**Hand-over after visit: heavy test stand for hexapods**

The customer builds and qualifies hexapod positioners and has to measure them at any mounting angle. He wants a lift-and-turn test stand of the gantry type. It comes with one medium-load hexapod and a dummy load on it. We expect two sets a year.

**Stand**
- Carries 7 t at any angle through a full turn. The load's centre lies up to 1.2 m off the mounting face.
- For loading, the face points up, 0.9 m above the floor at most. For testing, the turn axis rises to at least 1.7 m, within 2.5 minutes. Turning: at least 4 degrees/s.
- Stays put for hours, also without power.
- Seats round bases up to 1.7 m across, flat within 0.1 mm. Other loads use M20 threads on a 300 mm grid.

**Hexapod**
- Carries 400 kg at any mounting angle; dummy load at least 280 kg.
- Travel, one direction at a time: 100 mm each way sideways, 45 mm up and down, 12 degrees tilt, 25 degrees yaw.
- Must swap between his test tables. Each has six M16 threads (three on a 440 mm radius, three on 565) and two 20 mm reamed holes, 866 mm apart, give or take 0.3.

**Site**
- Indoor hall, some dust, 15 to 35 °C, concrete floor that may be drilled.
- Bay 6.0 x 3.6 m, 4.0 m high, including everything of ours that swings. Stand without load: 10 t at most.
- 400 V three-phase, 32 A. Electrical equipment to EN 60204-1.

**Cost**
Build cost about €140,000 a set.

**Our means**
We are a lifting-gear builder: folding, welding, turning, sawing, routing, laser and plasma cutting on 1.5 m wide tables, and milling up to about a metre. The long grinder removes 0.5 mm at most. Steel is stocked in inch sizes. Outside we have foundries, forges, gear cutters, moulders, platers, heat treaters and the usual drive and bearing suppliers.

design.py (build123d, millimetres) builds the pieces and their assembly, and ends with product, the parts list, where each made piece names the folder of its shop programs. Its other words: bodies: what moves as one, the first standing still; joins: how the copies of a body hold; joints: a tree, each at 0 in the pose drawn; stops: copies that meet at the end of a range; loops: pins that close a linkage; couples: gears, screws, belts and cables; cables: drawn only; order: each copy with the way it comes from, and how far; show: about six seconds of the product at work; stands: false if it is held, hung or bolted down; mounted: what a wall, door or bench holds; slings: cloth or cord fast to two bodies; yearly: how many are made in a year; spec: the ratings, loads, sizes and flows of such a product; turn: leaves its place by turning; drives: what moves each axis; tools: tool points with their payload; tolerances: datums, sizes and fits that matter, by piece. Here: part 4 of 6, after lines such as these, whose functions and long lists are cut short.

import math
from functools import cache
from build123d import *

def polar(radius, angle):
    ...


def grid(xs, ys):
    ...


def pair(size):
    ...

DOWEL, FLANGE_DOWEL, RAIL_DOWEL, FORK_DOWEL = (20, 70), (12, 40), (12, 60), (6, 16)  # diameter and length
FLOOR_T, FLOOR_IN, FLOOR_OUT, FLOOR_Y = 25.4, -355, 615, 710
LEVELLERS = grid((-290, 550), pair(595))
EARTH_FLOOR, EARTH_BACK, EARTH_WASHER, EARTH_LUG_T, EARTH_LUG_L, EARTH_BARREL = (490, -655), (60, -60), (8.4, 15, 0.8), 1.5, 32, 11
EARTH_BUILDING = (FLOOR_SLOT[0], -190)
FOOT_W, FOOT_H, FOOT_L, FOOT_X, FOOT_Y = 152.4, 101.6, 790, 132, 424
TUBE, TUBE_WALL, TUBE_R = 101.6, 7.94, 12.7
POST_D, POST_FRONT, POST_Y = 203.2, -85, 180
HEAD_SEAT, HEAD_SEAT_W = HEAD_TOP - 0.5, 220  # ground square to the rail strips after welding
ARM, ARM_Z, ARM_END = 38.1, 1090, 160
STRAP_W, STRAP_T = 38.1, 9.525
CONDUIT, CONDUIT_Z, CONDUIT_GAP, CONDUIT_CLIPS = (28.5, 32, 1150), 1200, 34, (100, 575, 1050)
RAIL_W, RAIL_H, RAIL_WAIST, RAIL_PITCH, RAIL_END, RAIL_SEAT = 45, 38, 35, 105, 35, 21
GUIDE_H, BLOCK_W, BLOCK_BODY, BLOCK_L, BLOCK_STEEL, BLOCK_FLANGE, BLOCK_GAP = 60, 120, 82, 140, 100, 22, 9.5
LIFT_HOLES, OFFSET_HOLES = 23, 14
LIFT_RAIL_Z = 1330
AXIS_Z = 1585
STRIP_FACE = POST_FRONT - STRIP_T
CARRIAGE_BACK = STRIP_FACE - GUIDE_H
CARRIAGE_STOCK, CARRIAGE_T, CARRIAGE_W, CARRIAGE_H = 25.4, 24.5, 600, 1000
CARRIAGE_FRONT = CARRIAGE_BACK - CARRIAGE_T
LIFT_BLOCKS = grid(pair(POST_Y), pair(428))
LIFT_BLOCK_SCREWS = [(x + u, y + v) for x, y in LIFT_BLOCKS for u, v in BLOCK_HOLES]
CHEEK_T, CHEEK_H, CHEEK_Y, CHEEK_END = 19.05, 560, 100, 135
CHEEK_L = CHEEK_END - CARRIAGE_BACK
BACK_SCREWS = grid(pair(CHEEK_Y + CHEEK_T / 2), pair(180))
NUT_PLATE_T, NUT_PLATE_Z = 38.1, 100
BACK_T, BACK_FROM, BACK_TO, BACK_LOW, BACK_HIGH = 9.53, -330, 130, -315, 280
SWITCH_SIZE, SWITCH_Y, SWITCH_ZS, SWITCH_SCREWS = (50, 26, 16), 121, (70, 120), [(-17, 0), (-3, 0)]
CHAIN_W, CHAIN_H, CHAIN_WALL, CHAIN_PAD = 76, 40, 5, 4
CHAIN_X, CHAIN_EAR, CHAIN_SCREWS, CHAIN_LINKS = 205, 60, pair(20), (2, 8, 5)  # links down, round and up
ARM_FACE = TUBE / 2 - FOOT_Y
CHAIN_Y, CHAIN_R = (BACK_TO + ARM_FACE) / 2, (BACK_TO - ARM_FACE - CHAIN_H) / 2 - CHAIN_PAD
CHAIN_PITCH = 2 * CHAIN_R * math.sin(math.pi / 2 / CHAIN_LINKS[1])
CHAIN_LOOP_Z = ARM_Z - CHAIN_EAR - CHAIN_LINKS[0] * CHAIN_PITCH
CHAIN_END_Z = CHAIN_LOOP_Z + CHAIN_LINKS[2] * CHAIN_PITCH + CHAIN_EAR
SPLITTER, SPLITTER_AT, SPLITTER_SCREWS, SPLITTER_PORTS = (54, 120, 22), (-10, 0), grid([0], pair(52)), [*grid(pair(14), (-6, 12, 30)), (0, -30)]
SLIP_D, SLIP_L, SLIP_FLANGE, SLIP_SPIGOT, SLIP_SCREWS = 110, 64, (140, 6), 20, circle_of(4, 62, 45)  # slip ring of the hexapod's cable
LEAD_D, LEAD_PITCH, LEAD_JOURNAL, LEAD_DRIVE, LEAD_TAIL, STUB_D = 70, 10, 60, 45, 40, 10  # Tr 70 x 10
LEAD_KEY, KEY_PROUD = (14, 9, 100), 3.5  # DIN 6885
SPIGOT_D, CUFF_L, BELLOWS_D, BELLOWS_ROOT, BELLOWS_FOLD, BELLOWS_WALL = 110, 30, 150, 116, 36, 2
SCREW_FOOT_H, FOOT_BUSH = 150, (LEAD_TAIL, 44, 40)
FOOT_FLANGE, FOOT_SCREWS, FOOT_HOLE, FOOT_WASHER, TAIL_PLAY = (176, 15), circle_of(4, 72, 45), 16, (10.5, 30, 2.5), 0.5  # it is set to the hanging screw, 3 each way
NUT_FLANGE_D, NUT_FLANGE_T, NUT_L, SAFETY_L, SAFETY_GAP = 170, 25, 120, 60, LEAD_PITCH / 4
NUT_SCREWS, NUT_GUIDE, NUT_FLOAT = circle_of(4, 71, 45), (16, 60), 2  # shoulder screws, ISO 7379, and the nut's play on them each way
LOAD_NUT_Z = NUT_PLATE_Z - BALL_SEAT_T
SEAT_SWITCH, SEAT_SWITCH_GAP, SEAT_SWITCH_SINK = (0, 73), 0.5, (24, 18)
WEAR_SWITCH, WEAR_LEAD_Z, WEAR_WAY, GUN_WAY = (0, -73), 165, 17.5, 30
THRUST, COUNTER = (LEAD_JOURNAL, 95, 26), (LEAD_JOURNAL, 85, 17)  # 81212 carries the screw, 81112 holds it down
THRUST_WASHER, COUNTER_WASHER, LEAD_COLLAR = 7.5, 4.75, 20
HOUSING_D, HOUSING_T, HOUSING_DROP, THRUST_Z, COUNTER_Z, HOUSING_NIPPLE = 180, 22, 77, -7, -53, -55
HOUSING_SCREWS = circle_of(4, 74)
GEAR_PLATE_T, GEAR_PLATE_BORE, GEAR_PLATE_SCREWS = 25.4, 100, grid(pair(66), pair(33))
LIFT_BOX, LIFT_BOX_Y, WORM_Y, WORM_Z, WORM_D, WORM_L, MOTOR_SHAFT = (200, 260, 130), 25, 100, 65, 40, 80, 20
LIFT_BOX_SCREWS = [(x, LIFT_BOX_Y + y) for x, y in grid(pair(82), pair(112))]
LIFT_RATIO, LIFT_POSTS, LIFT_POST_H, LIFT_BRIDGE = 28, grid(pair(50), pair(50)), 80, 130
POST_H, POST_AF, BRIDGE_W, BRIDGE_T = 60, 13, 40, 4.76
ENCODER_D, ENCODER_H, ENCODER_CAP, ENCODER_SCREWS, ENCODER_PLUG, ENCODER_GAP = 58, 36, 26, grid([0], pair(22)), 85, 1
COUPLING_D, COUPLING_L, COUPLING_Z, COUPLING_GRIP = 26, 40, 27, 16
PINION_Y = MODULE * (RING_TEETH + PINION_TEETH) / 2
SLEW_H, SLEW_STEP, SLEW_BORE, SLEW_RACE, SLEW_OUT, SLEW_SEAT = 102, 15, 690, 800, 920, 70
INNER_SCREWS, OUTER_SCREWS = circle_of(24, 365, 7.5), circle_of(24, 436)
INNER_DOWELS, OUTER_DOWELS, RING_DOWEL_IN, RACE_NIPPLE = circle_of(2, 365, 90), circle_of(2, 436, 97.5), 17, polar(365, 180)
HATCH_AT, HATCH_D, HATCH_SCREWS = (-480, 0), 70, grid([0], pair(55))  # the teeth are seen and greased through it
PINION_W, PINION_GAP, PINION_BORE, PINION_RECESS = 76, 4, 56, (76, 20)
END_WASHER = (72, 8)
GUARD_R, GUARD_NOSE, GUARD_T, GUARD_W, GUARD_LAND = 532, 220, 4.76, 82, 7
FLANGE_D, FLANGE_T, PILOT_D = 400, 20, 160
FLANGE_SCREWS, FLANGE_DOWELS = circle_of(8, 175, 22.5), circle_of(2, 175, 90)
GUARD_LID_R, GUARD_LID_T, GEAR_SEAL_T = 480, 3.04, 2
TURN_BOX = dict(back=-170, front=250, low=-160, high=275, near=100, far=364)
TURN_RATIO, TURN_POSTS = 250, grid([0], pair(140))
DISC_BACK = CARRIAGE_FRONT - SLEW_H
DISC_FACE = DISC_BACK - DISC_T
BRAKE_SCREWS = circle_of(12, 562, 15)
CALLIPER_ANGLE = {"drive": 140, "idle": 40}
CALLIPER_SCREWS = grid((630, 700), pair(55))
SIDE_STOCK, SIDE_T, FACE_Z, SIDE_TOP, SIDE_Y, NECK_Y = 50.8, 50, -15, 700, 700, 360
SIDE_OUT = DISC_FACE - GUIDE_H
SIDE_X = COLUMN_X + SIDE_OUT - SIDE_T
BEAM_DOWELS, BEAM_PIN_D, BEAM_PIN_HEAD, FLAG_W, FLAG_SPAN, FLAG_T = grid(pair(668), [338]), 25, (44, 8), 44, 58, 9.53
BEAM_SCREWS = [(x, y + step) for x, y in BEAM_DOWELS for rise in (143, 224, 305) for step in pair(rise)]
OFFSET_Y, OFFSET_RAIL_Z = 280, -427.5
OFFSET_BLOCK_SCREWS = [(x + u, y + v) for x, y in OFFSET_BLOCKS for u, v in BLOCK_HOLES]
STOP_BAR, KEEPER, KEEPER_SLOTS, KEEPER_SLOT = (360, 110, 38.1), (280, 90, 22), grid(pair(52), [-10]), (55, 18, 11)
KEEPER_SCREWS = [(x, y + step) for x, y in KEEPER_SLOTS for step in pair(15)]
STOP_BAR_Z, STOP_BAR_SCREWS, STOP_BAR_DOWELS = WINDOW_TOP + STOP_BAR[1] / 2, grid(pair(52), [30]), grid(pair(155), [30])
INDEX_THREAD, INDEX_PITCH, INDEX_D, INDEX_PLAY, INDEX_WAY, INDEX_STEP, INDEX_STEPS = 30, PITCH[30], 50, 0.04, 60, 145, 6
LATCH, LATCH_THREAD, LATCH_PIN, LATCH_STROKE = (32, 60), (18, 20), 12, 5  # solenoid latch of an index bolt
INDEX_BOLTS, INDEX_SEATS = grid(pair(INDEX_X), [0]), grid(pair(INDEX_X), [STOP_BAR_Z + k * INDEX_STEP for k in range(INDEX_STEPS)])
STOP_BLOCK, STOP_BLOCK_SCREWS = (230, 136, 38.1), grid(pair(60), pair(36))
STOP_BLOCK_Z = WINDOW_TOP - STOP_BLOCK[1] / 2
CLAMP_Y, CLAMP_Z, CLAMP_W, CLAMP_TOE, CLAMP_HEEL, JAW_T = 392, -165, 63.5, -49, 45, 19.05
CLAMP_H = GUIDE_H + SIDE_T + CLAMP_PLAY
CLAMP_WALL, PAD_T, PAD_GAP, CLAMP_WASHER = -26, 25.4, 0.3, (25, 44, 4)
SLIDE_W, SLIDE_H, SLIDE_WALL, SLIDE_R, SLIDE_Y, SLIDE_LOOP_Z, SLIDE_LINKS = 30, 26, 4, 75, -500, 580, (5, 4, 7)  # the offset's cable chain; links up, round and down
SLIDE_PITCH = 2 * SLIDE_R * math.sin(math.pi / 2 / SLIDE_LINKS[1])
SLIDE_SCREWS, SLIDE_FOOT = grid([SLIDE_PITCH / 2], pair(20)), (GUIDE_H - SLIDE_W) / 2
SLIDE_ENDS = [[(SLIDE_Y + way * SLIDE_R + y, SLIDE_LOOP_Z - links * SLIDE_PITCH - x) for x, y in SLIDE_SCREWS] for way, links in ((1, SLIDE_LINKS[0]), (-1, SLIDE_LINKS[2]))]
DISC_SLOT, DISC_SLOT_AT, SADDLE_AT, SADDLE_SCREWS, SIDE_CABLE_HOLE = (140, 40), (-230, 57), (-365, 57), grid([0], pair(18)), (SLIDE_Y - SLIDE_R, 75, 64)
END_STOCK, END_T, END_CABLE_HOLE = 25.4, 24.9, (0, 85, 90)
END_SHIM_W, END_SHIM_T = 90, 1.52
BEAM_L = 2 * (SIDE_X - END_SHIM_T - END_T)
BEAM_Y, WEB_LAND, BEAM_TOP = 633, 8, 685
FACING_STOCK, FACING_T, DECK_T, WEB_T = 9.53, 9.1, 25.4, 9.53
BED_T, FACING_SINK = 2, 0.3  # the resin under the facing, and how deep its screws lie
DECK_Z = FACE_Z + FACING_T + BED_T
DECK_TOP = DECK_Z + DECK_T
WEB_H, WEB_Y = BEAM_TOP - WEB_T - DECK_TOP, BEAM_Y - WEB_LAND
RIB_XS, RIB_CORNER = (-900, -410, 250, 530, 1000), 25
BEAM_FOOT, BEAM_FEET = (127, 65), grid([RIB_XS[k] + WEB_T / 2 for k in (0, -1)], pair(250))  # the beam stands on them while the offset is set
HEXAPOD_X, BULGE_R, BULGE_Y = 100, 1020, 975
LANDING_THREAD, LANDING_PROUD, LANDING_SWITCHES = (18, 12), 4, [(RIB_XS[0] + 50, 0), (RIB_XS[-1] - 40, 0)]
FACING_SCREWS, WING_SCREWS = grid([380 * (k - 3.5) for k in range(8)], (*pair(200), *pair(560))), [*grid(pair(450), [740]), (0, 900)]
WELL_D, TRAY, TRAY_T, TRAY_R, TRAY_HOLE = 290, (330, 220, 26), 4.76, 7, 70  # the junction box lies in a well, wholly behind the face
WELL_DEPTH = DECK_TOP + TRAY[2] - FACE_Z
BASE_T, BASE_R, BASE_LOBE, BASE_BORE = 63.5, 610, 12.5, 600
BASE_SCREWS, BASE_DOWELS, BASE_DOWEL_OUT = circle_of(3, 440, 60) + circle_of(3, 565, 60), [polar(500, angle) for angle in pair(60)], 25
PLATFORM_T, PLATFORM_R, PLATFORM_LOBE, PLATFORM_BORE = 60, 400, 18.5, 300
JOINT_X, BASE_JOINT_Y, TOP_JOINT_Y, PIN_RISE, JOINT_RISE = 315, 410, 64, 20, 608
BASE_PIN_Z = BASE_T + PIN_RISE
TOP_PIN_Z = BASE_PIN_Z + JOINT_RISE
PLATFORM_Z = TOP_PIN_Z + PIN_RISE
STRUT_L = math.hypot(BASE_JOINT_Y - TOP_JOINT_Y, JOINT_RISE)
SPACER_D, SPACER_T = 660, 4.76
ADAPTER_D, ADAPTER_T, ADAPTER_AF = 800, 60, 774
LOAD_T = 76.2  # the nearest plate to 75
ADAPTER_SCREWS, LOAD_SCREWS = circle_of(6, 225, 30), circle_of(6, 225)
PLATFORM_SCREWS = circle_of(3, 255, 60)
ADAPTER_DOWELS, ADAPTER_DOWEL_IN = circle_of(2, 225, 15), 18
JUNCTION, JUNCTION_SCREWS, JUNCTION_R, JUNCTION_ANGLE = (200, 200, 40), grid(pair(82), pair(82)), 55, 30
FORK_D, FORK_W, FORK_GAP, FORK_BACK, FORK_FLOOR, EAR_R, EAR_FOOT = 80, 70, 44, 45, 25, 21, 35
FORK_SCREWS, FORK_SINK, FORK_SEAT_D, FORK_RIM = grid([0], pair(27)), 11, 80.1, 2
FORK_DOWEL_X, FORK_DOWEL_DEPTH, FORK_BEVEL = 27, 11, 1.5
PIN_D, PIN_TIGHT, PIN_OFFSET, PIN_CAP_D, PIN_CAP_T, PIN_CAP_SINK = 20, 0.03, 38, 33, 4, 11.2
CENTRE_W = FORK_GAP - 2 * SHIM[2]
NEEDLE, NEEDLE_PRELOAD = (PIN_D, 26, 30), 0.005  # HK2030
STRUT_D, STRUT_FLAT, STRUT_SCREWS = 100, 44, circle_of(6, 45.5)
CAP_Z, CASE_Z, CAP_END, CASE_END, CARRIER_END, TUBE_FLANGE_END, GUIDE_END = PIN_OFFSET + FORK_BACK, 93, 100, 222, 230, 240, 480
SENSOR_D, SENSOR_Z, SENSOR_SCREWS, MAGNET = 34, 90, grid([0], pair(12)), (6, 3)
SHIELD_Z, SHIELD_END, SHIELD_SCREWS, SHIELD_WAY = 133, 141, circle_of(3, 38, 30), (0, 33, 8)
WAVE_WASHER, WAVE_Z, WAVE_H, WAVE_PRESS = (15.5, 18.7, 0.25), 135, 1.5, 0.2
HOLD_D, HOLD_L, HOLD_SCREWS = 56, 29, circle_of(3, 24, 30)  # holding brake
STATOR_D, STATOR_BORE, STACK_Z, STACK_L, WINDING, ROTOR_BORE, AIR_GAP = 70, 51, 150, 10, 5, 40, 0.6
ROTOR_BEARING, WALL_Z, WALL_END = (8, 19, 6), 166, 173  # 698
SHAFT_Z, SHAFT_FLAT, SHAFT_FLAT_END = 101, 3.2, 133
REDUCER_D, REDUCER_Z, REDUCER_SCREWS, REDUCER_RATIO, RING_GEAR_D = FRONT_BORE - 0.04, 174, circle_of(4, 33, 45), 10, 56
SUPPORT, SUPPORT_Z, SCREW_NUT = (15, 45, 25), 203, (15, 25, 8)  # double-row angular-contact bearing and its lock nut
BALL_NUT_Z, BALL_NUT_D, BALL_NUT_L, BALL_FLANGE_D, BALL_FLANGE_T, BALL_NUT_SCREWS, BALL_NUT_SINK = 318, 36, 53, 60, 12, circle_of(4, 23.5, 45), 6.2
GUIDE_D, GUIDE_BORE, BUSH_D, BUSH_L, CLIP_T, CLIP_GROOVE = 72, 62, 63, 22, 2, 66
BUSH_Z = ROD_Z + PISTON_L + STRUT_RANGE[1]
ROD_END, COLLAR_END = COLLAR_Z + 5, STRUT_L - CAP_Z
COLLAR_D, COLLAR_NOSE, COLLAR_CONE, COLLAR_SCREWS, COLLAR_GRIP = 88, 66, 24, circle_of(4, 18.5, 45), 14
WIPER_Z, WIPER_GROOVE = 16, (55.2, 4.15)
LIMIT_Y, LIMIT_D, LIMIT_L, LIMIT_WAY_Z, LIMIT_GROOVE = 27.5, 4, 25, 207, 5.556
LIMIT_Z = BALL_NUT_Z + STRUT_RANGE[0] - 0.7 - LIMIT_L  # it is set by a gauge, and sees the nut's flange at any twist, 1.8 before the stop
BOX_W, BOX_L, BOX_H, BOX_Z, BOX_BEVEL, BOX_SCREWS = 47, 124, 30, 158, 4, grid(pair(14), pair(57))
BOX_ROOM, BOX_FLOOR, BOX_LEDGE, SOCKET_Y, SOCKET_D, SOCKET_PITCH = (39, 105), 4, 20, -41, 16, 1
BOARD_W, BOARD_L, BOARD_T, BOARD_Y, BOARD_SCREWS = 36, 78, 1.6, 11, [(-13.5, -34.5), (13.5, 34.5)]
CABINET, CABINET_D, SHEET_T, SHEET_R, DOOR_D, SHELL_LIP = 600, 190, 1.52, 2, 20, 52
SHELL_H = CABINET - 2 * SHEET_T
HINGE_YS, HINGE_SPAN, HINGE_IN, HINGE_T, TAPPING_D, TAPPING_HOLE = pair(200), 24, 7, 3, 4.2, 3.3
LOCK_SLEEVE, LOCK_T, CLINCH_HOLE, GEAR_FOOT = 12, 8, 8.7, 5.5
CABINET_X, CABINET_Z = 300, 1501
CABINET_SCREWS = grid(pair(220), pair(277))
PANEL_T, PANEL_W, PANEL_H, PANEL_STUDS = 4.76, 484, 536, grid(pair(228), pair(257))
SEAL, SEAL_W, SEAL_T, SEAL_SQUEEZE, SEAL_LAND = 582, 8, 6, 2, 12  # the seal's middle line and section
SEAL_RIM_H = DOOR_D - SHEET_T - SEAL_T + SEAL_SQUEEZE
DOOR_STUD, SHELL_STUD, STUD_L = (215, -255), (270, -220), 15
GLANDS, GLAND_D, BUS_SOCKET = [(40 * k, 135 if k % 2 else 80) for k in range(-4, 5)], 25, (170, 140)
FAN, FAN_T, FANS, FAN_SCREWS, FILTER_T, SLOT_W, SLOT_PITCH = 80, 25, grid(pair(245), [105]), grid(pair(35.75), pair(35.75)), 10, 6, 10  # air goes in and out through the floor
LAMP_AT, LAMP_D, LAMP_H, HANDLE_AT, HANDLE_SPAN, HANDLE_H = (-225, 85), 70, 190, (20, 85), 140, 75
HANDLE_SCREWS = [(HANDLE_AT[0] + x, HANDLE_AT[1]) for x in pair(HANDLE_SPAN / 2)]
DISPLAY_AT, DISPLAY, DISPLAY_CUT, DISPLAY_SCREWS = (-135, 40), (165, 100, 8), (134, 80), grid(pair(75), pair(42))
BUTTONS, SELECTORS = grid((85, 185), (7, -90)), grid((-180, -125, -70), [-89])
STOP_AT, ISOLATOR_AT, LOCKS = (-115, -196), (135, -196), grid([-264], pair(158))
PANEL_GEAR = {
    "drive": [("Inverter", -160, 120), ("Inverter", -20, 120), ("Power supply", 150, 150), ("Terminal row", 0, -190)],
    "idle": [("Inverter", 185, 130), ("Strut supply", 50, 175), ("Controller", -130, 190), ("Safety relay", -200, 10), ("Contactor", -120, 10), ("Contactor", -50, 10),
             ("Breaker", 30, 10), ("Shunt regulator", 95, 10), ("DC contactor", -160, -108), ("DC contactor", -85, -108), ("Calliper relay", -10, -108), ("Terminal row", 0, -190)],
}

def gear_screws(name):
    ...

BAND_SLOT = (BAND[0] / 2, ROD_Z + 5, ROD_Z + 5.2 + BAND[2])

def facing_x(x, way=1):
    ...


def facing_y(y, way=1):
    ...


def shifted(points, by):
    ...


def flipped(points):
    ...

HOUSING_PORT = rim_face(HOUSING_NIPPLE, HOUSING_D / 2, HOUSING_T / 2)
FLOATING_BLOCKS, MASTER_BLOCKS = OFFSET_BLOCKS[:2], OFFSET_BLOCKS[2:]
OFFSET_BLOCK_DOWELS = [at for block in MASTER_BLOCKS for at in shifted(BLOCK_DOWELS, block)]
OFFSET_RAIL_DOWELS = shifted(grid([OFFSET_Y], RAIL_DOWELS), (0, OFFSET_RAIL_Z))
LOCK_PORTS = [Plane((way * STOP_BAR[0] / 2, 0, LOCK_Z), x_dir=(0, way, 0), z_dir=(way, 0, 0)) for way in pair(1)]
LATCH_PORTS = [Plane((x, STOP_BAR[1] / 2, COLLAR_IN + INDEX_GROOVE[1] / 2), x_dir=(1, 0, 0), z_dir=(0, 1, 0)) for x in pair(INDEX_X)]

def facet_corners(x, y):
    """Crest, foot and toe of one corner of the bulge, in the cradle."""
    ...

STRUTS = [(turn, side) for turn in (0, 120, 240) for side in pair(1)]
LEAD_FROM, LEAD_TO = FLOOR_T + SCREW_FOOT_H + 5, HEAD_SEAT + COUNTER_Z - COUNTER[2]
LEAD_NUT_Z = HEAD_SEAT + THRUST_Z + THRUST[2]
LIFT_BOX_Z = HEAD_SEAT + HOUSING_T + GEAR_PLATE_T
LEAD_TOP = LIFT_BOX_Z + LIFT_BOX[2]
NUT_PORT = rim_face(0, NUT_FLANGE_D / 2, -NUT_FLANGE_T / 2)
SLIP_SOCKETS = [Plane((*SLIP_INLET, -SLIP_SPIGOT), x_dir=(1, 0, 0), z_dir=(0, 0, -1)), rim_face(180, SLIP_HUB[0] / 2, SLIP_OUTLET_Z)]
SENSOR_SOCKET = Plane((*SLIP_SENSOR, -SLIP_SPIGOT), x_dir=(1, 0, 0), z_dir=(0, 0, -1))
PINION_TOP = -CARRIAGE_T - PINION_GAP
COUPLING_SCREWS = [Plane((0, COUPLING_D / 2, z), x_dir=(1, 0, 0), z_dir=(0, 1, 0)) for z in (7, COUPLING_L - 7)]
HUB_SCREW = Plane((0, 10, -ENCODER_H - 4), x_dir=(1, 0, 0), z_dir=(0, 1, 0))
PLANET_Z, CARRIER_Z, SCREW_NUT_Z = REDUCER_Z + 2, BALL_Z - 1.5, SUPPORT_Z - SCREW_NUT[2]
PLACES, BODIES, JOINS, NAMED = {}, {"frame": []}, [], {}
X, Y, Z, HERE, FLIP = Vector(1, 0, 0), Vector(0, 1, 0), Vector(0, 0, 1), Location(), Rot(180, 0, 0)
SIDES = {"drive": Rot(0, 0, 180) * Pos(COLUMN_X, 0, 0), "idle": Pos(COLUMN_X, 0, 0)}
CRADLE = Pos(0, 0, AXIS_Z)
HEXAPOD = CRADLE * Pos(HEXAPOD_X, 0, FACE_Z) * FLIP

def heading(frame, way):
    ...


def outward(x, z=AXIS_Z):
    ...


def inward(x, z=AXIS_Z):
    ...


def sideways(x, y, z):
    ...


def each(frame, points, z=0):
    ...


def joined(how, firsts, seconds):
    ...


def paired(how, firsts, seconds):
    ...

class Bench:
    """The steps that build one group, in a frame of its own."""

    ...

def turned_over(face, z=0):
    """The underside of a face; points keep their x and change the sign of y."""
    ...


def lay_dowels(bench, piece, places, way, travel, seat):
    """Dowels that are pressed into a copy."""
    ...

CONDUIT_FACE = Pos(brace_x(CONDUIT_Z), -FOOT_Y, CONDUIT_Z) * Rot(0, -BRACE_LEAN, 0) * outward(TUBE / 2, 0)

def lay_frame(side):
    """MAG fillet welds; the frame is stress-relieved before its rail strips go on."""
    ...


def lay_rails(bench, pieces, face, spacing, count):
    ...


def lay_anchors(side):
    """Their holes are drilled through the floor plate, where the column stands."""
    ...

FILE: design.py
def lay_lift_encoder(column, spindle):
    """On a bridge above the gearbox, turned by a flexible coupling."""
    coupling, deck = Pos(0, 0, LEAD_TOP + COUPLING_Z), Pos(0, 0, LEAD_TOP + LIFT_POST_H)
    column.fit("Lift standoff", each(HERE, LIFT_POSTS, LEAD_TOP), Z, 15)
    column.fit("Encoder coupling", coupling, Z, 60, spindle)
    head, seat = Bench(column.frame, column.body), deck * Pos(0, 0, BRIDGE_T)
    head.fit("Lift bridge", deck)
    head.put(head.place("Lift encoder", seat) + head.place("Encoder shaft", seat, spindle), Z, 40)
    head.screws("Cap screw M4x12", turned_over(deck), ENCODER_SCREWS)
    column.bring(f"encoder of {spindle}", head, Z, 60)
    column.screws("Cap screw M8x16", deck, LIFT_POSTS, BRIDGE_T)
    for face in COUPLING_SCREWS:
        column.screws("Set screw M4x8", coupling * face.location, [(0, 0)], body=spindle)


def lay_turn_encoder(carriage, face):
    """Under a bridge; its hub is clamped to the stub of the gearbox's shaft."""
    posts, deck = [(y, x) for x, y in TURN_POSTS], face * Pos(0, 0, POST_H)
    carriage.fit("Standoff", each(face, posts), X, 15)
    head = Bench(carriage.frame, carriage.body)
    head.fit("Turn bridge", deck)
    head.put(head.place("Turn encoder", deck) + head.place("Encoder hub", deck, "pinion"), -X, 40)
    head.screws("Cap screw M4x12", deck, ENCODER_SCREWS, BRIDGE_T)
    carriage.bring("encoder of pinion", head, X, 60)
    carriage.screws("Cap screw M8x16", deck, posts, BRIDGE_T)
    carriage.screws("Set screw M4x5", deck * HUB_SCREW.location, [(0, 0)], body="pinion")


def lay_earth_stud(bench, face, length=None, sheet=None):
    """A bolt of that length in a tapped plate, or a stud that is welded to a sheet, with its nut."""
    way, seat = Vector(heading(face, Z)), EARTH_WASHER[2] + EARTH_LUG_T
    if sheet:
        joined("weld", sheet, bench.fit("Earth stud", face, way, 10))
    bench.fit("Earth washer", face, way, 20)
    bench.fit("Earth lug", face * Pos(0, 0, EARTH_WASHER[2]), way, 20)
    bench.screws("Earth nut" if sheet else f"Hex bolt M8x{length}", face, [(0, 0)], seat)


CHAIN_PINS = [Vector(CHAIN_X, CHAIN_Y + y, CHAIN_LOOP_Z + z) for y, z in (
    *[(-CHAIN_R, k * CHAIN_PITCH) for k in range(CHAIN_LINKS[0] + 1, 0, -1)],
    *[polar(CHAIN_R, 180 + 180 * k / CHAIN_LINKS[1]) for k in range(CHAIN_LINKS[1])],
    *[(CHAIN_R, k * CHAIN_PITCH) for k in range(CHAIN_LINKS[2] + 2)])]


def chain_bodies(side):
    return ["frame", *[f"{side} link {k + 1}" for k in range(sum(CHAIN_LINKS))], "carriages"]


SLIDE_PINS = [Vector(DISC_FACE - GUIDE_H / 2, SLIDE_Y + y, AXIS_Z + SLIDE_LOOP_Z + z) for y, z in (
    *[(SLIDE_R, -k * SLIDE_PITCH) for k in range(SLIDE_LINKS[0] + 1, 0, -1)],
    *[polar(SLIDE_R, 180 * k / SLIDE_LINKS[1]) for k in range(SLIDE_LINKS[1])],
    *[(-SLIDE_R, -k * SLIDE_PITCH) for k in range(SLIDE_LINKS[2] + 2)])]
SLIDE_BODIES = ["discs", *[f"offset link {k + 1}" for k in range(sum(SLIDE_LINKS))], "cradle"]


def link_places(pins):
    return [Plane(a, x_dir=b - a, z_dir=X).location for a, b in zip(pins, pins[1:])]


def lay_turn_drive(carriage):
    flange = outward(CARRIAGE_BACK) * Pos(PINION_Y, 0)
    lay_dowels(carriage, "Flange dowel", each(flange, FLANGE_DOWELS, -CARRIAGE_T), X, 30, ["Drive plate-1"])
    drive, pinion = Bench(carriage.frame, carriage.body), turned_over(flange, PINION_TOP)
    drive.put(drive.place("Turn motor", flange) + drive.place("Turn rotor", flange, "turn rotor") + drive.place("Turn shaft", flange, "pinion"))
    drive.fit("Pinion", pinion, -X, 100, "pinion")
    drive.fit("End washer", pinion * Pos(0, 0, PINION_W - PINION_RECESS[1]), -X, 40, "pinion")
    drive.screws("Hex bolt M16x35", pinion, [(0, 0)], PINION_W - PINION_RECESS[1] + END_WASHER[1], "pinion")
    carriage.bring("turn drive", drive, X, 350)  # the pinion passes the plate's bore
    for x, y in FLANGE_SCREWS:  # each passes under the gearbox from the side
        carriage.fit("Hex bolt M16x40", flange * Pos(x, y, FLANGE_T), path=[heading(carriage.frame * flange, way) for way in (Z * 45, Vector(x, y) * 1.2)])
    lay_turn_encoder(carriage, flange * Pos(0, 0, TURN_BOX["far"] + 6) * Rot(0, 0, 90))
    hatch = outward(CARRIAGE_BACK) * Pos(*HATCH_AT)
    carriage.fit("Hatch cover", hatch, X, 20)
    carriage.screws("Cap screw M8x16", hatch, HATCH_SCREWS, GUARD_T)


def lay_column(side):
    column = Bench(SIDES[side], "frame")
    weld, stops = lay_frame(side)
    column.steps.append({"group": f"{side} frame", "steps": weld.steps})
    column.put([f"@{side} frame"], Z, 3000)
    column.screws("Hex bolt M16x50", HERE, LEVELLERS, 50)
    for at in (EARTH_FLOOR, EARTH_BUILDING):
        lay_earth_stud(column, Pos(*at, FLOOR_T), 16)
    clips = column.fit("Conduit clip", each(CONDUIT_FACE, grid([0], CONDUIT_CLIPS)), Vector(heading(CONDUIT_FACE, Z)), 20)
    joined("snap", clips, column.fit("Conduit", CONDUIT_FACE * Pos(0, 0, CONDUIT_GAP) * Rot(-90, 0, 0), Vector(heading(CONDUIT_FACE, Z)), 30))
    steady, floor = Bench(column.frame, "frame"), Pos(0, 0, FLOOR_T)
    foot = steady.fit("Screw foot", floor)
    joined("press", foot, steady.fit("Foot bush", floor * Pos(0, 0, SCREW_FOOT_H - FOOT_BUSH[2]), Z, 50))  # wrapped bushes are oversize when free and drawn as fitted
    column.bring(f"{side} screw foot", steady, -X, 300)
    column.fit("Foot washer", each(floor, FOOT_SCREWS, FOOT_FLANGE[1]), Z, 150)
    column.screws("Cap screw M10x30", floor, FOOT_SCREWS, FOOT_FLANGE[1] + FOOT_WASHER[2], clear=150)  # tightened once the screw hangs in the bush

    lay_rails(column, ["Lift rail"] * 2, inward(STRIP_FACE, LIFT_RAIL_Z), POST_Y, LIFT_HOLES)
    column.fit("Lift block", each(inward(STRIP_FACE), LIFT_BLOCKS), Z, 1500, "carriages")

    carriage, front = Bench(column.frame, "carriages"), outward(CARRIAGE_FRONT)
    main = carriage.fit("Drive plate" if side == "drive" else "Idle plate", front)
    cheeks = carriage.fit("Cheek", [sideways(CARRIAGE_BACK + CHEEK_L / 2, y, AXIS_Z) for y in (-CHEEK_Y, CHEEK_Y + CHEEK_T)], X, 50)
    nut_face = Pos(0, 0, AXIS_Z + NUT_PLATE_Z)
    nut_plate = carriage.fit("Nut plate", nut_face, X, 320)
    joined("weld", nut_plate, cheeks + main)
    joined("weld", main, cheeks)
    if side == "drive":
        bands = [carriage.fit(band, front * Pos(0, 0, -GUARD_W), -X, 100)[0] for band in ("Ring guard", "Pinion guard")]
        joined("weld", main, bands)
        joined("weld", bands, carriage.fit("Guard lid", front * Pos(0, 0, -GUARD_W - GUARD_LID_T), -X, 20))
        lay_turn_drive(carriage)
    NAMED[side, "lift stops"] = [[cheeks[0], end[0]] for end in stops]
    lay_dowels(carriage, "Flange dowel", each(front, INNER_DOWELS, -RING_DOWEL_IN), -X, 30, main)
    carriage.fit("Grease nipple", front * Pos(*RACE_NIPPLE, CARRIAGE_T), X, 10)
    carriage.fit("Seat switch", nut_face * Pos(*SEAT_SWITCH, SEAT_SWITCH_GAP), Z, 200)
    carriage.fit("Switch nut", nut_face * Pos(*SEAT_SWITCH, NUT_PLATE_T - SEAT_SWITCH_SINK[1]), Z, 200)
    nuts, flange = Bench(column.frame, "carriages"), Pos(0, 0, AXIS_Z + LOAD_NUT_Z)
    nut = nuts.place("Load nut", flange)
    nuts.put(nut + nuts.place("Safety nut", flange * Pos(0, 0, -NUT_FLANGE_T - SAFETY_GAP)))
    nuts.fit("Grease nipple", flange * NUT_PORT.location, X, 10)
    nuts.fit("Wear switch", flange * Pos(*WEAR_SWITCH, -NUT_FLANGE_T), Z, 30)
    nuts.fit("Switch nut", flange * Pos(*WEAR_SWITCH), Z, 25)
    nuts.fit("Ball washer", flange, Z, 100)
    joined("rests", nut_plate, nuts.fit("Cup washer", flange, Z, 100))  # the carriage's weight alone keeps it on the nut
    carriage.bring(f"{side} nuts", nuts, -Z, 400)
    carriage.fit("Guide screw", each(turned_over(nut_face), NUT_SCREWS), -Z, 400)
    column.bring(f"{side} carriage", carriage, -X, 680)
    column.screws("Cap screw M12x45", turned_over(front), LIFT_BLOCK_SCREWS, body="carriages")

    lower = column.fit("Lower bellows", Pos(0, 0, LOWER_BELLOWS[0]), X, 250)
    upper = column.fit("Upper bellows", Pos(0, 0, UPPER_BELLOWS[0]), X, 250)
    spindle = f"{side} screw"
    screw = column.fit("Lead screw", HERE, Z, 2500, spindle)
    column.put(column.place("Counter washer", Pos(0, 0, LEAD_TO), spindle) + column.place("Counter race", Pos(0, 0, LEAD_TO + COUNTER_WASHER)), Z, 360)
    head, seat = Pos(0, 0, HEAD_SEAT), Bench(column.frame, "frame")
    housing = seat.fit("Thrust housing", head)
    joined("press", housing, seat.fit("Head bush", head * Pos(0, 0, COUNTER_Z + 3), -Z, 70))
    seat.fit("Grease nipple", head * HOUSING_PORT.location, HOUSING_PORT.z_dir, 10)
    column.bring(f"{side} thrust housing", seat, Z, 360)
    column.screws("Cap screw M12x35", head, HOUSING_SCREWS, HOUSING_T - 13)
    race = head * Pos(0, 0, THRUST_Z)
    column.put(column.place("Thrust race", race) + column.place("Thrust washer", race * Pos(0, 0, THRUST[2] - THRUST_WASHER), spindle), Z, 300)
    column.fit("Head nut", Pos(0, 0, LEAD_NUT_Z), Z, 280, spindle)  # it draws both bearings against the screw's collar, and is locked while it stands free
    column.fit("Gear plate", head * Pos(0, 0, HOUSING_T), Z, 260)
    column.screws("Cap screw M10x30", head, GEAR_PLATE_SCREWS, HOUSING_T + GEAR_PLATE_T - 11)
    column.fit("Lift key", Pos(LEAD_DRIVE / 2 + KEY_PROUD - LEAD_KEY[1], 0, LIFT_BOX_Z + WORM_Z), X, 15, spindle)
    box = Pos(0, 0, LIFT_BOX_Z)
    motor, rotor, wheel = column.place("Lift motor", box), column.place("Lift rotor", box, f"{side} lift rotor"), column.place("Lift wheel", box, spindle)
    column.put(motor + rotor + wheel, Z, 260)
    column.screws("Cap screw M10x150", box, LIFT_BOX_SCREWS, LIFT_BOX[2])
    lay_lift_encoder(column, spindle)
    joined("clamp", lower, foot + [nut[0].replace("Load", "Safety")])
    joined("clamp", upper, housing + nut)

    back = outward(CHEEK_END)
    column.body = "carriages"
    cover = Bench(column.frame, column.body)
    joined("weld", cover.fit("Back plate", back), cover.fit("Chain bracket", sideways(0, BACK_TO + BACK_T, CHAIN_END_Z), Y, 20))
    column.bring(f"{side} back plate", cover, X, 40)
    column.screws("Cap screw M10x25", back, BACK_SCREWS, BACK_T)
    switches = grid([SWITCH_Y], SWITCH_ZS)
    column.fit("Limit switch", each(back, switches, BACK_T), X, 30)
    column.screws("Cap screw M4x25", back, [(x + u, y) for x, y in switches for u, _ in SWITCH_SCREWS], BACK_T + SWITCH_SIZE[2])
    column.fit("Splitter", back * Pos(*SPLITTER_AT, BACK_T), X, 30)
    column.screws("Cap screw M4x12", back * Pos(*SPLITTER_AT, BACK_T), SPLITTER_SCREWS, 5)
    lay_earth_stud(column, back * Pos(*EARTH_BACK, BACK_T) * Rot(0, 0, 180), 12)
    kinds = ["Chain foot", *["Chain link"] * sum(CHAIN_LINKS), "Chain head"]
    links = [column.place(kind, at, body)[0] for kind, at, body in zip(kinds, link_places(CHAIN_PINS), chain_bodies(side))]
    for link in links:  # each snaps onto the one before
        column.put([link], in_place="threaded")
    ears = grid(CHAIN_SCREWS, [0])
    column.screws("Cap screw M6x16", sideways(CHAIN_X, BACK_TO, CHAIN_END_Z), ears, CHAIN_WALL + CHAIN_PAD)
    column.screws("Cap screw M6x20", turned_over(sideways(CHAIN_X, ARM_FACE, ARM_Z)), ears, CHAIN_WALL + CHAIN_PAD, "frame", 60)
    NAMED[side, "lift"] = dict(screw=screw[0], nut=nut[0], motor=motor[0], rotor=rotor[0], wheel=wheel[0], bellows=lower + upper)
    lay_turn(column, side)
    return column


def lay_slip_ring(column):
    """It is plugged in and then pushed through the disc's bore; at step 3 of the offset it comes out the same way, through the side plate's window."""
    slip, hub = Bench(column.frame, "carriages"), inward(CARRIAGE_FRONT)
    slip.put(slip.place("Slip ring stator", hub) + slip.place("Slip ring rotor", hub, "discs"))
    for piece, socket, body in zip(("Slip ring plug", "Slip ring plug", "Encoder plug"), (*SLIP_SOCKETS, SENSOR_SOCKET), ("carriages", "discs", "carriages")):
        slip.fit(piece, hub * socket.location, Vector(heading(hub * socket.location, Z)), 30, body)
    column.bring("slip ring", slip, -X, 220)
    column.screws("Cap screw M6x16", hub, SLIP_SCREWS, SLIP_FLANGE[1], clear=140)


def lay_turn(column, side):
    """Slewing ring and disc."""
    ring, disc, seat = outward(DISC_BACK), outward(DISC_FACE), inward(DISC_FACE)
    name = "Toothed" if side == "drive" else "Plain"
    column.put(column.place(f"{name} inner ring", ring) + column.place(f"{name} outer ring", ring, "discs"), -X, 120)
    column.screws("Cap screw M16x90", turned_over(ring, SLEW_H - SLEW_SEAT), INNER_SCREWS, clear=40)
    if side == "drive":
        joined("glue", ["Guard lid-1"], column.fit("Gear seal", inward(CARRIAGE_FRONT - GUARD_W - GUARD_LID_T), -X, 30))

    wheel, face = Bench(column.frame, "discs"), turned_over(disc)
    main = wheel.fit("Turning disc", disc)
    clamps = [seat * Pos(way * CLAMP_Y, CLAMP_Z) * Rot(0, 0, 90 - 90 * way) for way in pair(1)]
    joined("weld", main, wheel.fit("Clamp pad", [at * Pos(0, CLAMP_W / 2 + PAD_GAP) for clamp in clamps for at in (clamp, turned_over(clamp, PAD_T))], -X, 30))
    bushes = wheel.fit("Index bush", each(seat, INDEX_SEATS), -X, 40)
    joined("press", main, bushes)
    lay_dowels(wheel, "Flange dowel", each(ring, OUTER_DOWELS, RING_DOWEL_IN - FLANGE_DOWEL[1]), X, 30, main)
    wheel.fit("Brake ring", ring, X, 30)
    wheel.screws("Cap screw M10x45", face, BRAKE_SCREWS)
    wheel.fit("Offset block", each(outward(SIDE_OUT), MASTER_BLOCKS), -X, 30)
    wheel.fit("Floating block", each(outward(SIDE_OUT), FLOATING_BLOCKS), -X, 30)
    wheel.screws("Cap screw M10x45", face, OFFSET_BLOCK_SCREWS, BLOCK_FLANGE)
    lay_dowels(wheel, "Block dowel", each(disc, OFFSET_BLOCK_DOWELS, -FLANGE_DOWEL[1] / 2), -X, 80, main)
    if side == "idle":
        wheel.fit("Cable saddle", each(face, flipped([SADDLE_AT])), -X, 20)
        wheel.screws("Cap screw M6x12", face, flipped(shifted(SADDLE_SCREWS, SADDLE_AT)), SHEET_T)
        wheel.fit("Offset chain foot", link_places(SLIDE_PINS)[0], -X, 20)
        wheel.screws("Cap screw M6x25", face, flipped(SLIDE_ENDS[0]), SLIDE_FOOT)
    column.bring(f"{side} disc", wheel, -X, 60)
    column.screws("Cap screw M16x60", face, OUTER_SCREWS, body="discs", clear=70)
    if side == "idle":
        lay_slip_ring(column)
    grip = outward(CARRIAGE_FRONT) * Rot(0, 0, CALLIPER_ANGLE[side])
    column.fit("Calliper", grip, Vector(heading(grip, X)), 120)
    column.screws("Hex bolt M16x50", grip, CALLIPER_SCREWS, CARRIAGE_T)
    lay_offset(column, side, clamps, bushes)


def lay_offset(column, side, clamps, bushes):
    """Side plate, stops, clamps and index bolts."""
    cheek, leaf = Bench(column.frame, "cradle"), outward(SIDE_OUT - SIDE_T)
    side_plate = cheek.fit("Side plate", leaf)
    lay_rails(cheek, ["Floating rail", "Offset rail"], leaf * Pos(0, OFFSET_RAIL_Z, SIDE_T), OFFSET_Y, OFFSET_HOLES)
    lay_dowels(cheek, "Rail dowel", each(leaf, OFFSET_RAIL_DOWELS, SIDE_T + RAIL_H - 1 - RAIL_DOWEL[1]), X, 70, side_plate)
    back = leaf * Pos(0, STOP_BAR_Z, SIDE_T)
    lay_dowels(cheek, "Dowel", each(back, STOP_BAR_DOWELS, STOP_BAR[2] - DOWEL[1]), X, 40, side_plate)
    bar = cheek.fit("Stop bar", back, X, 50)
    cheek.screws("Countersunk screw M16x60", back, STOP_BAR_SCREWS, STOP_BAR[2] - 0.08)
    for port in LOCK_PORTS:
        cheek.fit("Lock switch", back * port.location, path=[heading(column.frame * back, move) for move in (port.z_dir * 55, Z * 50)])
    latches = {}
    for k, port in enumerate(LATCH_PORTS, 1):
        body, at = f"{side} latch {k}", back * port.location
        latches[body] = column.frame * at, cheek.put(cheek.place("Bolt latch", at) + cheek.place("Latch pin", at, body), Z, 45)
    links = link_places(SLIDE_PINS)
    if side == "idle":
        cheek.fit("Offset chain head", links[-1], X, 20)
        cheek.screws("Cap screw M6x25", leaf, SLIDE_ENDS[1], SIDE_T + SLIDE_FOOT)
    column.bring(f"{side} side plate", cheek, Z, 1500)
    if side == "idle":
        for at, body in zip(links[1:-1], SLIDE_BODIES[1:]):
            column.put(column.place("Offset chain link", at, body), in_place="threaded")

    column.body, seat = "discs", inward(DISC_FACE) * Pos(0, STOP_BLOCK_Z)
    block = column.fit("Stop block", seat, -X, 130)
    column.screws("Hex bolt M20x65", seat, STOP_BLOCK_SCREWS, STOP_BLOCK[2], clear=100)
    for clamp in clamps:
        post = column.fit("Clamp block", clamp, path=[heading(column.frame * clamp, move) for move in (X * 30, Z * 150)])
        column.fit("Clamp jaw", clamp * Pos(0, 0, CLAMP_H), -X, 30)
        column.fit("Clamp washer", clamp * Pos(0, 0, CLAMP_H + JAW_T), -X, 20)
        column.screws("Hex bolt M24x160", clamp, [(0, 0)], CLAMP_H + JAW_T + CLAMP_WASHER[2])

    lock, front = Bench(column.frame, "cradle"), inward(SIDE_OUT - SIDE_T) * Pos(0, STOP_BAR_Z)
    keeper = lock.fit("Keeper plate", front)
    heads = {f"{side} index bolt {k}": head for k, head in enumerate(each(front, INDEX_BOLTS), 1)}
    bolts = [lock.fit("Index bolt", head, X, 45, body)[0] for body, head in heads.items()]
    column.bring(f"{side} lock", lock, -X, 130, aside={pin: [0, 0, LATCH_STROKE] for _, (_, pin) in latches.values()})  # the tapers push the latches back
    column.screws("Cap screw M10x25", front, KEEPER_SCREWS, KEEPER[2] - KEEPER_SLOT[2], "cradle")
    column.screws("Hex bolt M16x100", front, [(0, 0)], KEEPER[2], "cradle")
    ends = {body: [[bolt, bush], [bolt, keeper[0]]] for body, bolt, bush in zip(heads, bolts, bushes[::INDEX_STEPS])}
    NAMED[side, "offset"] = dict(stops=[bar + block, side_plate + post], hold=[bolts[0], bushes[0]], heads=heads, ends=ends, latches=latches)

def lay_beam():
    """MAG fillet welds; the box is stress-relieved and straightened to 1.5 before its facing is bedded and screwed on."""
    weld, bulge_at = Bench(CRADLE, "cradle"), [Pos(HEXAPOD_X, 0) * Rot(0, 0, turn) for turn in (0, 180)]
    deck = weld.fit("Deck", Pos(0, 0, DECK_Z))
    wings = [weld.fit("Deck wing", at * Pos(0, 0, DECK_Z), way, 50)[0] for at, way in zip(bulge_at, (Y, -Y))]
    tray = weld.fit("Box tray", Pos(HEXAPOD_X, 0, FACE_Z + WELL_DEPTH + TRAY_T) * Rot(180, 0, 90), Z, 50)
    ribs = weld.fit("Beam rib", [outward(x, 0) for x in RIB_XS], Z, 50)
    webs = weld.fit("Beam web", [sideways(0, y, DECK_TOP + WEB_H / 2) for y in (WEB_T - WEB_Y, WEB_Y)], Z, 700)
    ends = [weld.fit("Beam end", at, way, 50)[0] for at, way in ((inward(-BEAM_L / 2, 0), -X), (outward(BEAM_L / 2, 0), X))]
    for y, web, wing in zip(pair(1), webs, wings[::-1]):
        crest, foot, _ = facet_corners(1, y)
        facet = weld.fit("Facet", Plane((HEXAPOD_X, foot.Y, foot.Z), x_dir=X * -y, z_dir=(X * -y).cross(crest - foot)).location, Y * y, 50)
        joined("weld", facet, [web, wing])
        for x in pair(1):
            crest, foot, toe = facet_corners(x, y)
            flat = Plane(foot, x_dir=toe - foot, z_dir=(toe - foot).cross(crest - foot))
            joined("weld", weld.fit("Gusset", flat.offset(0 if flat.z_dir.Z > 0 else -WEB_T).location, Y * y, 50), [web, wing])
    back = weld.fit("Beam back", Pos(0, 0, BEAM_TOP - WEB_T), Z, 50)
    joined("weld", deck, wings + tray + ribs + webs + ends)
    joined("weld", webs, ribs + ends + back)
    joined("weld", back, ends + weld.fit("Beam foot", each(HERE, BEAM_FEET, BEAM_TOP), Z, 20))
    face = Pos(0, 0, FACE_Z)
    bed = weld.fit("Face bed", face * Pos(0, 0, FACING_T), in_place="poured")
    joined("glue", bed, deck + wings + weld.fit("Mounting face", face, -Z, 50) + weld.fit("Face wing", [at * face for at in bulge_at], -Z, 50))
    weld.screws("Countersunk screw M10x25", turned_over(face), FACING_SCREWS + shifted(WING_SCREWS + flipped(WING_SCREWS), (HEXAPOD_X, 0)), -FACING_SINK)
    weld.fit("Landing switch", each(HERE, LANDING_SWITCHES, BEAM_TOP), Z, 20)
    return weld


def strut_frame(turn, side):
    way = Vector(0, side * (TOP_JOINT_Y - BASE_JOINT_Y), JOINT_RISE)
    return HEXAPOD * Rot(0, 0, turn) * Plane((JOINT_X, side * BASE_JOINT_Y, BASE_PIN_Z), x_dir=X * -side, z_dir=way).location


def lay_pin(bench, fork, ears, body):
    """A pin pressed through a fork from its +x side, and kept by its cap."""
    head, cap = fork * facing_x(FORK_W / 2).location, fork * facing_x(-FORK_W / 2, -1).location
    joined("press", ears, bench.fit("Joint pin", head, Vector(heading(fork, X)), FORK_W + 2, body))
    bench.fit("Pin cap", cap, Vector(heading(fork, -X)), 5, body)
    bench.screws("Countersunk screw M5x12", cap, [(0, 0)], PIN_CAP_T, body)


def lay_fork(bench, fork, seat, body=None):
    way = Vector(heading(fork, Z))
    joined("press", seat, bench.fit("Fork dowel", fork * Pos(FORK_DOWEL_X, 0, -FORK_BACK - FORK_DOWEL[1] / 2), way, 35, body))
    ears = bench.fit("Fork", fork, way, 30, body)
    bench.screws("Cap screw M10x25", fork, FORK_SCREWS, -FORK_FLOOR - FORK_SINK, body)
    return ears


def lay_bearing(bench, name, at, way, travel, turning):
    inner, outer = bench.place(f"{name} inner", at, turning), bench.place(f"{name} outer", at)
    bench.put(inner + outer, way, travel)
    return inner, outer


def lay_strut(n, frame, side):
    case, rod, spindle, spinner = f"strut {n} housing", f"strut {n} rod", f"strut {n} screw", f"strut {n} rotor"
    strut = Bench(frame, case)
    housing = strut.fit("Drive housing")
    stator = strut.fit("Strut stator", HERE, -Z, 80)
    motor = Bench(frame, case)
    shaft = motor.fit("Rotor shaft", body=spinner)
    sun = motor.fit("Sun pinion", HERE, Z, 25, spinner)
    rotor = motor.fit("Strut rotor", Pos(0, 0, STACK_Z), -Z, 65, spinner)
    # Both bearings are pressed on by their inner rings. Their outer rings slide in, and the wave washer takes up the lengths' scatter.
    front = lay_bearing(motor, "Rotor bearing", Pos(0, 0, WALL_Z), Z, 25, spinner)
    rear = lay_bearing(motor, "Rotor bearing", Pos(0, 0, WAVE_Z + WAVE_H), -Z, 55, spinner)
    strut.bring(f"rotor {n}", motor, -Z, 100)
    strut.fit("Wave washer", Pos(0, 0, WAVE_Z), -Z, 55)
    strut.fit("Bearing shield", HERE, -Z, 55)
    strut.screws("Cap screw M3x12", turned_over(HERE, SHIELD_Z), flipped(SHIELD_SCREWS))
    strut.put(strut.place("Holding brake") + strut.place("Brake disc", body=spinner), -Z, 45)
    strut.screws("Cap screw M3x35", turned_over(HERE, SHIELD_Z - HOLD_L), flipped(HOLD_SCREWS))
    joined("glue", shaft, rotor + strut.fit("Encoder magnet", Pos(0, 0, SHAFT_Z - MAGNET[1]), -Z, 15, spinner))
    joined("glue", housing, stator)
    joined("press", shaft, sun + front[0] + rear[0])
    cap = Bench(frame, case)
    end_cap = cap.fit("End cap")
    cap.fit("Strut encoder", HERE, Z, 15)
    cap.screws("Cap screw M3x8", HERE, SENSOR_SCREWS, SENSOR_Z + 3)
    strut.bring(f"end cap {n}", cap, -Z, 15)
    strut.screws("Cap screw M4x20", turned_over(HERE, CAP_Z - FORK_RIM), STRUT_SCREWS)

    ram = Bench(frame, case)
    tube = ram.fit("Push tube", body=rod)
    ram.fit("Guide band", Pos(0, 0, BAND_SLOT[1] + 0.1), -Z, 20, rod)
    screw, nut = ram.place("Ball screw", body=spindle), ram.place("Ball nut", body=rod)
    ram.put(screw + nut, -Z, 150)
    ram.screws("Cap screw M6x16", turned_over(HERE, BALL_NUT_Z + BALL_NUT_SINK), BALL_NUT_SCREWS, body=rod)
    carrier = ram.fit("Bearing carrier", HERE, -Z, 50)
    joined("glue", carrier, ram.fit("Reference switch", Pos(0, LIMIT_Y, LIMIT_Z), -Z, 55))
    lay_bearing(ram, "Screw bearing", Pos(0, 0, SUPPORT_Z), -Z, 45, spindle)
    ram.fit("Screw nut", Pos(0, 0, SCREW_NUT_Z), -Z, 20, spindle)
    planets = ram.place("Planet carrier", body=spindle)
    ram.put(ram.place("Ring gear") + planets, -Z, 20)
    joined("glue", screw, planets)  # the flats carry the torque; medium-strength retaining compound fills their play
    ram.screws("Cap screw M4x30", turned_over(HERE, REDUCER_Z + 6), REDUCER_SCREWS)
    strut.bring(f"ram {n}", ram, Z, 62)
    guide = Bench(frame, case)
    guide_tube = guide.fit("Guide tube")
    bush = Bench(frame, case)
    bush_copy = bush.fit("Guide bush", Pos(0, 0, BUSH_Z))
    bush.fit("Wiper", Pos(0, 0, BUSH_Z + WIPER_Z), Z, 10)
    guide.bring(f"bush {n}", bush, Z, 35)
    guide.fit("Circlip", Pos(0, 0, BUSH_Z + BUSH_L), Z, 10)
    strut.bring(f"guide {n}", guide, Z, 345)
    strut.screws("Cap screw M4x25", HERE, STRUT_SCREWS, TUBE_FLANGE_END)
    collar = strut.fit("Collar", HERE, Z, 10, rod)
    strut.screws("Cap screw M6x25", HERE, COLLAR_SCREWS, ROD_END + COLLAR_GRIP, rod)

    for end, body, seat, block_at in (("base", case, end_cap, HERE), ("top", rod, collar, Pos(0, 0, STRUT_L) * FLIP)):
        fork = block_at * Plane((0, 0, PIN_OFFSET), x_dir=Vector(heading(block_at, -Y)), z_dir=-Z).location
        ears = lay_fork(strut, fork, seat, body)
        block = Bench(frame, f"strut {n} {end} block")
        centre = block.fit("Centre block", block_at)
        for face in (facing_x(-NEEDLE[2] / 2).location, facing_y(-NEEDLE[2] / 2).location * Pos(0, PIN_OFFSET)):
            joined("press", centre, block.fit("Needle bearing", block_at * face, Vector(heading(block_at * face, Z)), 40))
        for way in pair(1):
            for face in (facing_x(way * CENTRE_W / 2, way).location, facing_y(way * CENTRE_W / 2, way).location * Pos(0, PIN_OFFSET)):
                joined("glue", centre, block.fit("Joint shim", block_at * face, Vector(heading(block_at * face, Z)), 5))
        strut.bring(f"{end} block {n}", block, Vector(heading(fork, Z)), 50)
        lay_pin(strut, fork, ears, body)

    box, flat = Bench(frame, case), facing_y(STRUT_FLAT).location * Pos(0, BOX_Z)
    box.fit("Driver box", flat)
    box.fit("Socket", flat * Pos(0, SOCKET_Y, BOX_H), Y, 10)
    board = flat * Pos(0, BOARD_Y, BOX_LEDGE) * Rot(0, 180, 0)
    box.fit("Driver board", board, -Y, 25)
    box.screws("Cap screw M3x6", board, [(-x, y) for x, y in BOARD_SCREWS], BOARD_T)
    strut.bring(f"driver {n}", box, Y, 20)
    strut.screws("Cap screw M3x30", flat, BOX_SCREWS, BOX_H - 5)
    strut.fit("Plug", flat * Pos(0, SOCKET_Y, BOX_H) * Rot(0, 0, -90 * side), Y, 10)
    NAMED["strut", n] = dict(motor=stator + rotor, screw=screw + nut, reducer=sun + planets, stops=[collar + guide_tube, tube + bush_copy])
    return strut


def lay_hexapod():
    hexapod, deck = Bench(HEXAPOD, "cradle"), Bench(HEXAPOD, "platform")
    base = hexapod.fit("Base plate")
    lay_dowels(hexapod, "Dowel", each(HERE, BASE_DOWELS[:1], -BASE_DOWEL_OUT), -Z, 50, base)
    lay_dowels(hexapod, "Diamond pin", each(HERE, BASE_DOWELS[1:]), -Z, 50, base)
    platform = deck.fit("Platform", Pos(0, 0, PLATFORM_Z))
    lay_dowels(deck, "Flange dowel", each(HERE, ADAPTER_DOWELS, PLATFORM_Z + PLATFORM_T - ADAPTER_DOWEL_IN), Z, 25, platform)
    base_forks = [Rot(0, 0, turn) * Pos(JOINT_X, side * BASE_JOINT_Y, BASE_PIN_Z) for turn, side in STRUTS]
    top_forks = [Rot(0, 0, turn) * Pos(JOINT_X, side * TOP_JOINT_Y, TOP_PIN_Z) * FLIP for turn, side in STRUTS]
    base_ears, top_ears = [lay_fork(hexapod, fork, base) for fork in base_forks], [lay_fork(deck, fork, platform) for fork in top_forks]
    for n, (where, fork, ears) in enumerate(zip(STRUTS, base_forks, base_ears), 1):
        frame = strut_frame(*where)
        hexapod.bring(f"strut {n}", lay_strut(n, frame, where[1]), Vector(heading(HEXAPOD.inverse() * frame, Z)), 60)
        lay_pin(hexapod, fork, ears, "cradle")
    hexapod.bring("platform", deck, Z, 60)  # the preloaded joints stay as they are set
    for fork, ears in zip(top_forks, top_ears):
        lay_pin(hexapod, fork, ears, "platform")
    return hexapod


CABINET_BACK = sideways(CABINET_X, -FOOT_Y - TUBE / 2 - STRAP_T, CABINET_Z)


def lay_cabinet(side):
    frame = SIDES[side] * CABINET_BACK
    cabinet, case, leaf = (Bench(frame, "frame") for _ in range(3))
    controls = side == "idle"
    roof, floor = sideways(0, CABINET / 2, 0), sideways(0, -SHELL_H / 2, 0)
    shell = case.fit("Cabinet shell")
    joined("press", shell, case.fit("Clinch nut", each(turned_over(HERE, CABINET_D - SHEET_T), LOCKS), -Z, 10))
    lay_earth_stud(case, Pos(*SHELL_STUD, SHEET_T), sheet=shell)
    joined("weld", shell, case.fit("Weld stud", each(HERE, PANEL_STUDS, SHEET_T), Z, 10))
    lids = case.fit("Gland plate", floor, -Y, 20) + case.fit("Lamp roof" if controls else "Plain roof", roof, Y, 20)
    joined("weld", shell, lids)  # TIG corner seams
    strips = case.fit("Seal strip", each(HERE, grid([0], pair((SHELL_H - SEAL_LAND) / 2)), CABINET_D - SHEET_T), Z, 10)
    paired("weld", lids, strips)
    for turn, ground in zip((0, 90, 180, 270), (strips[:1], shell, strips[1:], shell)):
        joined("weld", ground, case.fit("Seal rim", Rot(0, 0, turn) * sideways(SHEET_T / 2, (SHEET_T - SEAL) / 2, CABINET_D + SEAL_RIM_H / 2), Z, 20))
    cabinet.bring(f"{side} case", case, Z, 50)
    cabinet.screws("Cap screw M8x12", HERE, CABINET_SCREWS, SHEET_T, clear=200)
    for at, way in zip(FANS, (X, -X)):
        cabinet.fit("Fan", turned_over(floor * Pos(*at)), path=[heading(frame, move) for move in (Y * 30, way * 120, Z * 150)])
        cabinet.fit("Vent filter", floor * Pos(*at, SHEET_T), -Y, 15)
        cabinet.screws("Cap screw M4x20", floor * Pos(*at), FAN_SCREWS, SHEET_T + FILTER_T)
    panel_group, deck = Bench(frame, "frame"), Pos(0, 0, SHEET_T + PANEL_T)
    panel_group.fit("Control panel" if controls else "Inverter panel", Pos(0, 0, SHEET_T))
    for name, x, y in PANEL_GEAR[side]:
        panel_group.fit(name, deck * Pos(x, y), Z, 150)
    panel_group.screws("Cap screw M4x10", deck, [(x + u, y + v) for name, x, y in PANEL_GEAR[side] for u, v in gear_screws(name)], GEAR_FOOT)
    cabinet.bring(f"{side} panel", panel_group, Z, 200)
    cabinet.screws("Panel nut", deck, PANEL_STUDS, clear=200)
    cabinet.fit("Gland", each(floor, GLANDS, SHEET_T), -Y, 15)
    cabinet.screws("Gland nut", turned_over(floor), flipped(GLANDS), clear=2)
    cabinet.fit("Socket", floor * Pos(*BUS_SOCKET, SHEET_T), -Y, 15)
    cabinet.screws("Socket nut", turned_over(floor), flipped([BUS_SOCKET]), clear=2)
    cabinet.fit("Socket cap", floor * Pos(*BUS_SOCKET, SHEET_T), -Y, 15)
    if controls:
        lamp = turned_over(roof * Pos(*LAMP_AT))
        cabinet.put([cabinet.place(f"Lamp {part}", lamp)[0] for part in ("foot", "light", "cap")], Y, 25)
        cabinet.fit("Button nut", roof * Pos(*LAMP_AT, SHEET_T), -Y, 22)
        cabinet.fit("Handle", turned_over(roof * Pos(*HANDLE_AT)), Y, 10)
        cabinet.fit("Cap screw M6x12", each(roof, HANDLE_SCREWS, SHEET_T), path=[heading(frame, move) for move in (Y * -30, Z * 150)])
    tray = leaf.fit("Control door" if controls else "Plain door", Pos(0, 0, CABINET_D))
    face = Pos(0, 0, CABINET_D + DOOR_D)
    lay_earth_stud(leaf, face * Pos(*DOOR_STUD, -SHEET_T) * Rot(0, 180, 0), sheet=tray)
    joined("glue", tray, leaf.fit("Door seal", turned_over(face, -SHEET_T), -Z, 25))
    if controls:
        for name, points in (("Twin button", BUTTONS), ("Selector", SELECTORS), ("Stop button", [STOP_AT])):
            leaf.fit(name, each(face, points), Z, 45)
        leaf.put(leaf.place("Isolator", face * Pos(*ISOLATOR_AT)) + leaf.place("Isolator knob", face * Pos(*ISOLATOR_AT)), Z, 65)
        leaf.fit("Button nut", each(turned_over(face, -SHEET_T), flipped([*BUTTONS, *SELECTORS, STOP_AT, ISOLATOR_AT])), -Z, 62)
        leaf.fit("Display", face * Pos(*DISPLAY_AT), Z, 40)
        leaf.screws("Cap screw M3x6", turned_over(face * Pos(*DISPLAY_AT), -SHEET_T), DISPLAY_SCREWS)
    cabinet.bring(f"{side} door", leaf, Z, 60)
    hinge = facing_x(CABINET / 2).location * Pos(0, CABINET_D)
    cabinet.fit("Hinge", each(hinge, grid(HINGE_YS, [0])), X, 10)
    cabinet.screws("Tapping screw 4.2x9.5", hinge, grid(HINGE_YS, (HINGE_IN - HINGE_SPAN, HINGE_IN)), HINGE_T)
    cabinet.fit("Door lock", each(face, LOCKS), Z, 25)
    cabinet.screws("Cap screw M6x35", face, LOCKS, LOCK_T)
    return cabinet


def lay_beam_joint(stand, inside, outside):
    way = Vector(heading(inside, Z))
    for at in (inside * Pos(0, 0, -END_T - END_SHIM_T), inside * Pos(0, 0, -END_T) * Rot(0, 180, 0)):
        stand.fit("End shim", at, Vector(heading(at, X)), 100)
    stand.fit("Beam pin", each(inside, BEAM_DOWELS), way, 85)
    stand.screws("Hex bolt M20x70", inside, BEAM_SCREWS)
    stand.fit("Pin flag", each(outside, BEAM_DOWELS), -way, 15)
    stand.screws("Countersunk screw M10x25", outside, BEAM_DOWELS, FLAG_T)
    stand.screws("Hex bolt M10x25", outside, shifted(BEAM_DOWELS, (0, FLAG_SPAN)), FLAG_T)


def lay_stand():
    """The idle column is pushed up to the beam and bolted to it before it is anchored, so the beam as welded sets the span."""
    stand = Bench(HERE, "cradle")
    stand.steps += lay_column("drive").steps + lay_anchors("drive")
    stand.bring("beam", lay_beam(), X, 100)
    lay_beam_joint(stand, outward(-BEAM_L / 2), inward(-SIDE_X - SIDE_T))
    stand.bring("idle column", lay_column("idle"), X, 100)
    lay_beam_joint(stand, inward(BEAM_L / 2), outward(SIDE_X + SIDE_T))
    stand.steps += lay_anchors("idle")
    well = HEXAPOD * Pos(0, 0, -WELL_DEPTH)
    stand.fit("Junction box", well, -Z, 80)
    stand.screws("Cap screw M6x16", well, JUNCTION_SCREWS, 8, clear=60)
    outlets = [well * Rot(0, 0, turn + side * JUNCTION_ANGLE) * Pos(JUNCTION_R, 0, JUNCTION[2]) * Rot(0, 0, 90) for turn, side in STRUTS]
    stand.fit("Socket", outlets, -Z, 40)
    stand.bring("hexapod", lay_hexapod(), -Z, 70)
    stand.screws("Cap screw M16x80", HEXAPOD, BASE_SCREWS, BASE_T - 17.5, clear=700)
    stand.fit("Plug", outlets, -Z, 10)
    stand.body, spacer = "platform", HEXAPOD * Pos(0, 0, PLATFORM_Z + PLATFORM_T)
    adapter = spacer * Pos(0, 0, SPACER_T)
    load = adapter * Pos(0, 0, ADAPTER_T)
    stand.fit("Spacer", spacer, -Z, 20)
    stand.fit("Adapter", adapter, -Z, 20)
    stand.screws("Cap screw M16x80", adapter, ADAPTER_SCREWS, ADAPTER_T - 17)
    inner_face = turned_over(HEXAPOD, PLATFORM_Z)
    for x, y in PLATFORM_SCREWS:  # each passes between two struts
        path = [heading(inner_face, move) for move in (Z * 100, Vector(x, y) * 2)]
        stand.fit("Washer", inner_face * Pos(x, y), path=path)
        stand.fit("Cap screw M16x90", inner_face * Pos(x, y, 3), path=path)
    stand.fit("Load disc", load, -Z, 20)
    stand.screws("Countersunk screw M16x100", load, LOAD_SCREWS, LOAD_T - 0.08)
    for side in SIDES:
        stand.steps += lay_cabinet(side).steps
    return stand.steps


SAFETY_LOW = AXIS_Z + LOAD_NUT_Z - NUT_FLANGE_T - SAFETY_GAP - SAFETY_L
LOWER_BELLOWS = (FLOOR_T + SCREW_FOOT_H - CUFF_L, SAFETY_LOW + CUFF_L)
UPPER_BELLOWS = (AXIS_Z + LOAD_NUT_Z + NUT_L - NUT_FLANGE_T - CUFF_L, HEAD_SEAT - HOUSING_DROP + CUFF_L)
ORDER = lay_stand()


def copies(piece, shape):
    return [place * shape for place in PLACES[piece]]


# ================================================================ cables
CABLES = []
BLACK_LEAD, GREY_LEAD, EARTH_LEAD = "black rubber", "grey plastic", "#8cc63f plastic"
POWER_D, TRUNK_D, SIGNAL_D, STRUT_LEAD_D, SENSOR_LEAD_D, WIRE_D = 16, 12, 9, 8, 5, 2.5
DUCT_Y, BOX_TERMINALS = 745, FACE_Z + WELL_DEPTH - JUNCTION[2] + 5


def run(body, frame, *corners):
    return [(body, (frame * Pos(*corner)).position) for corner in corners]
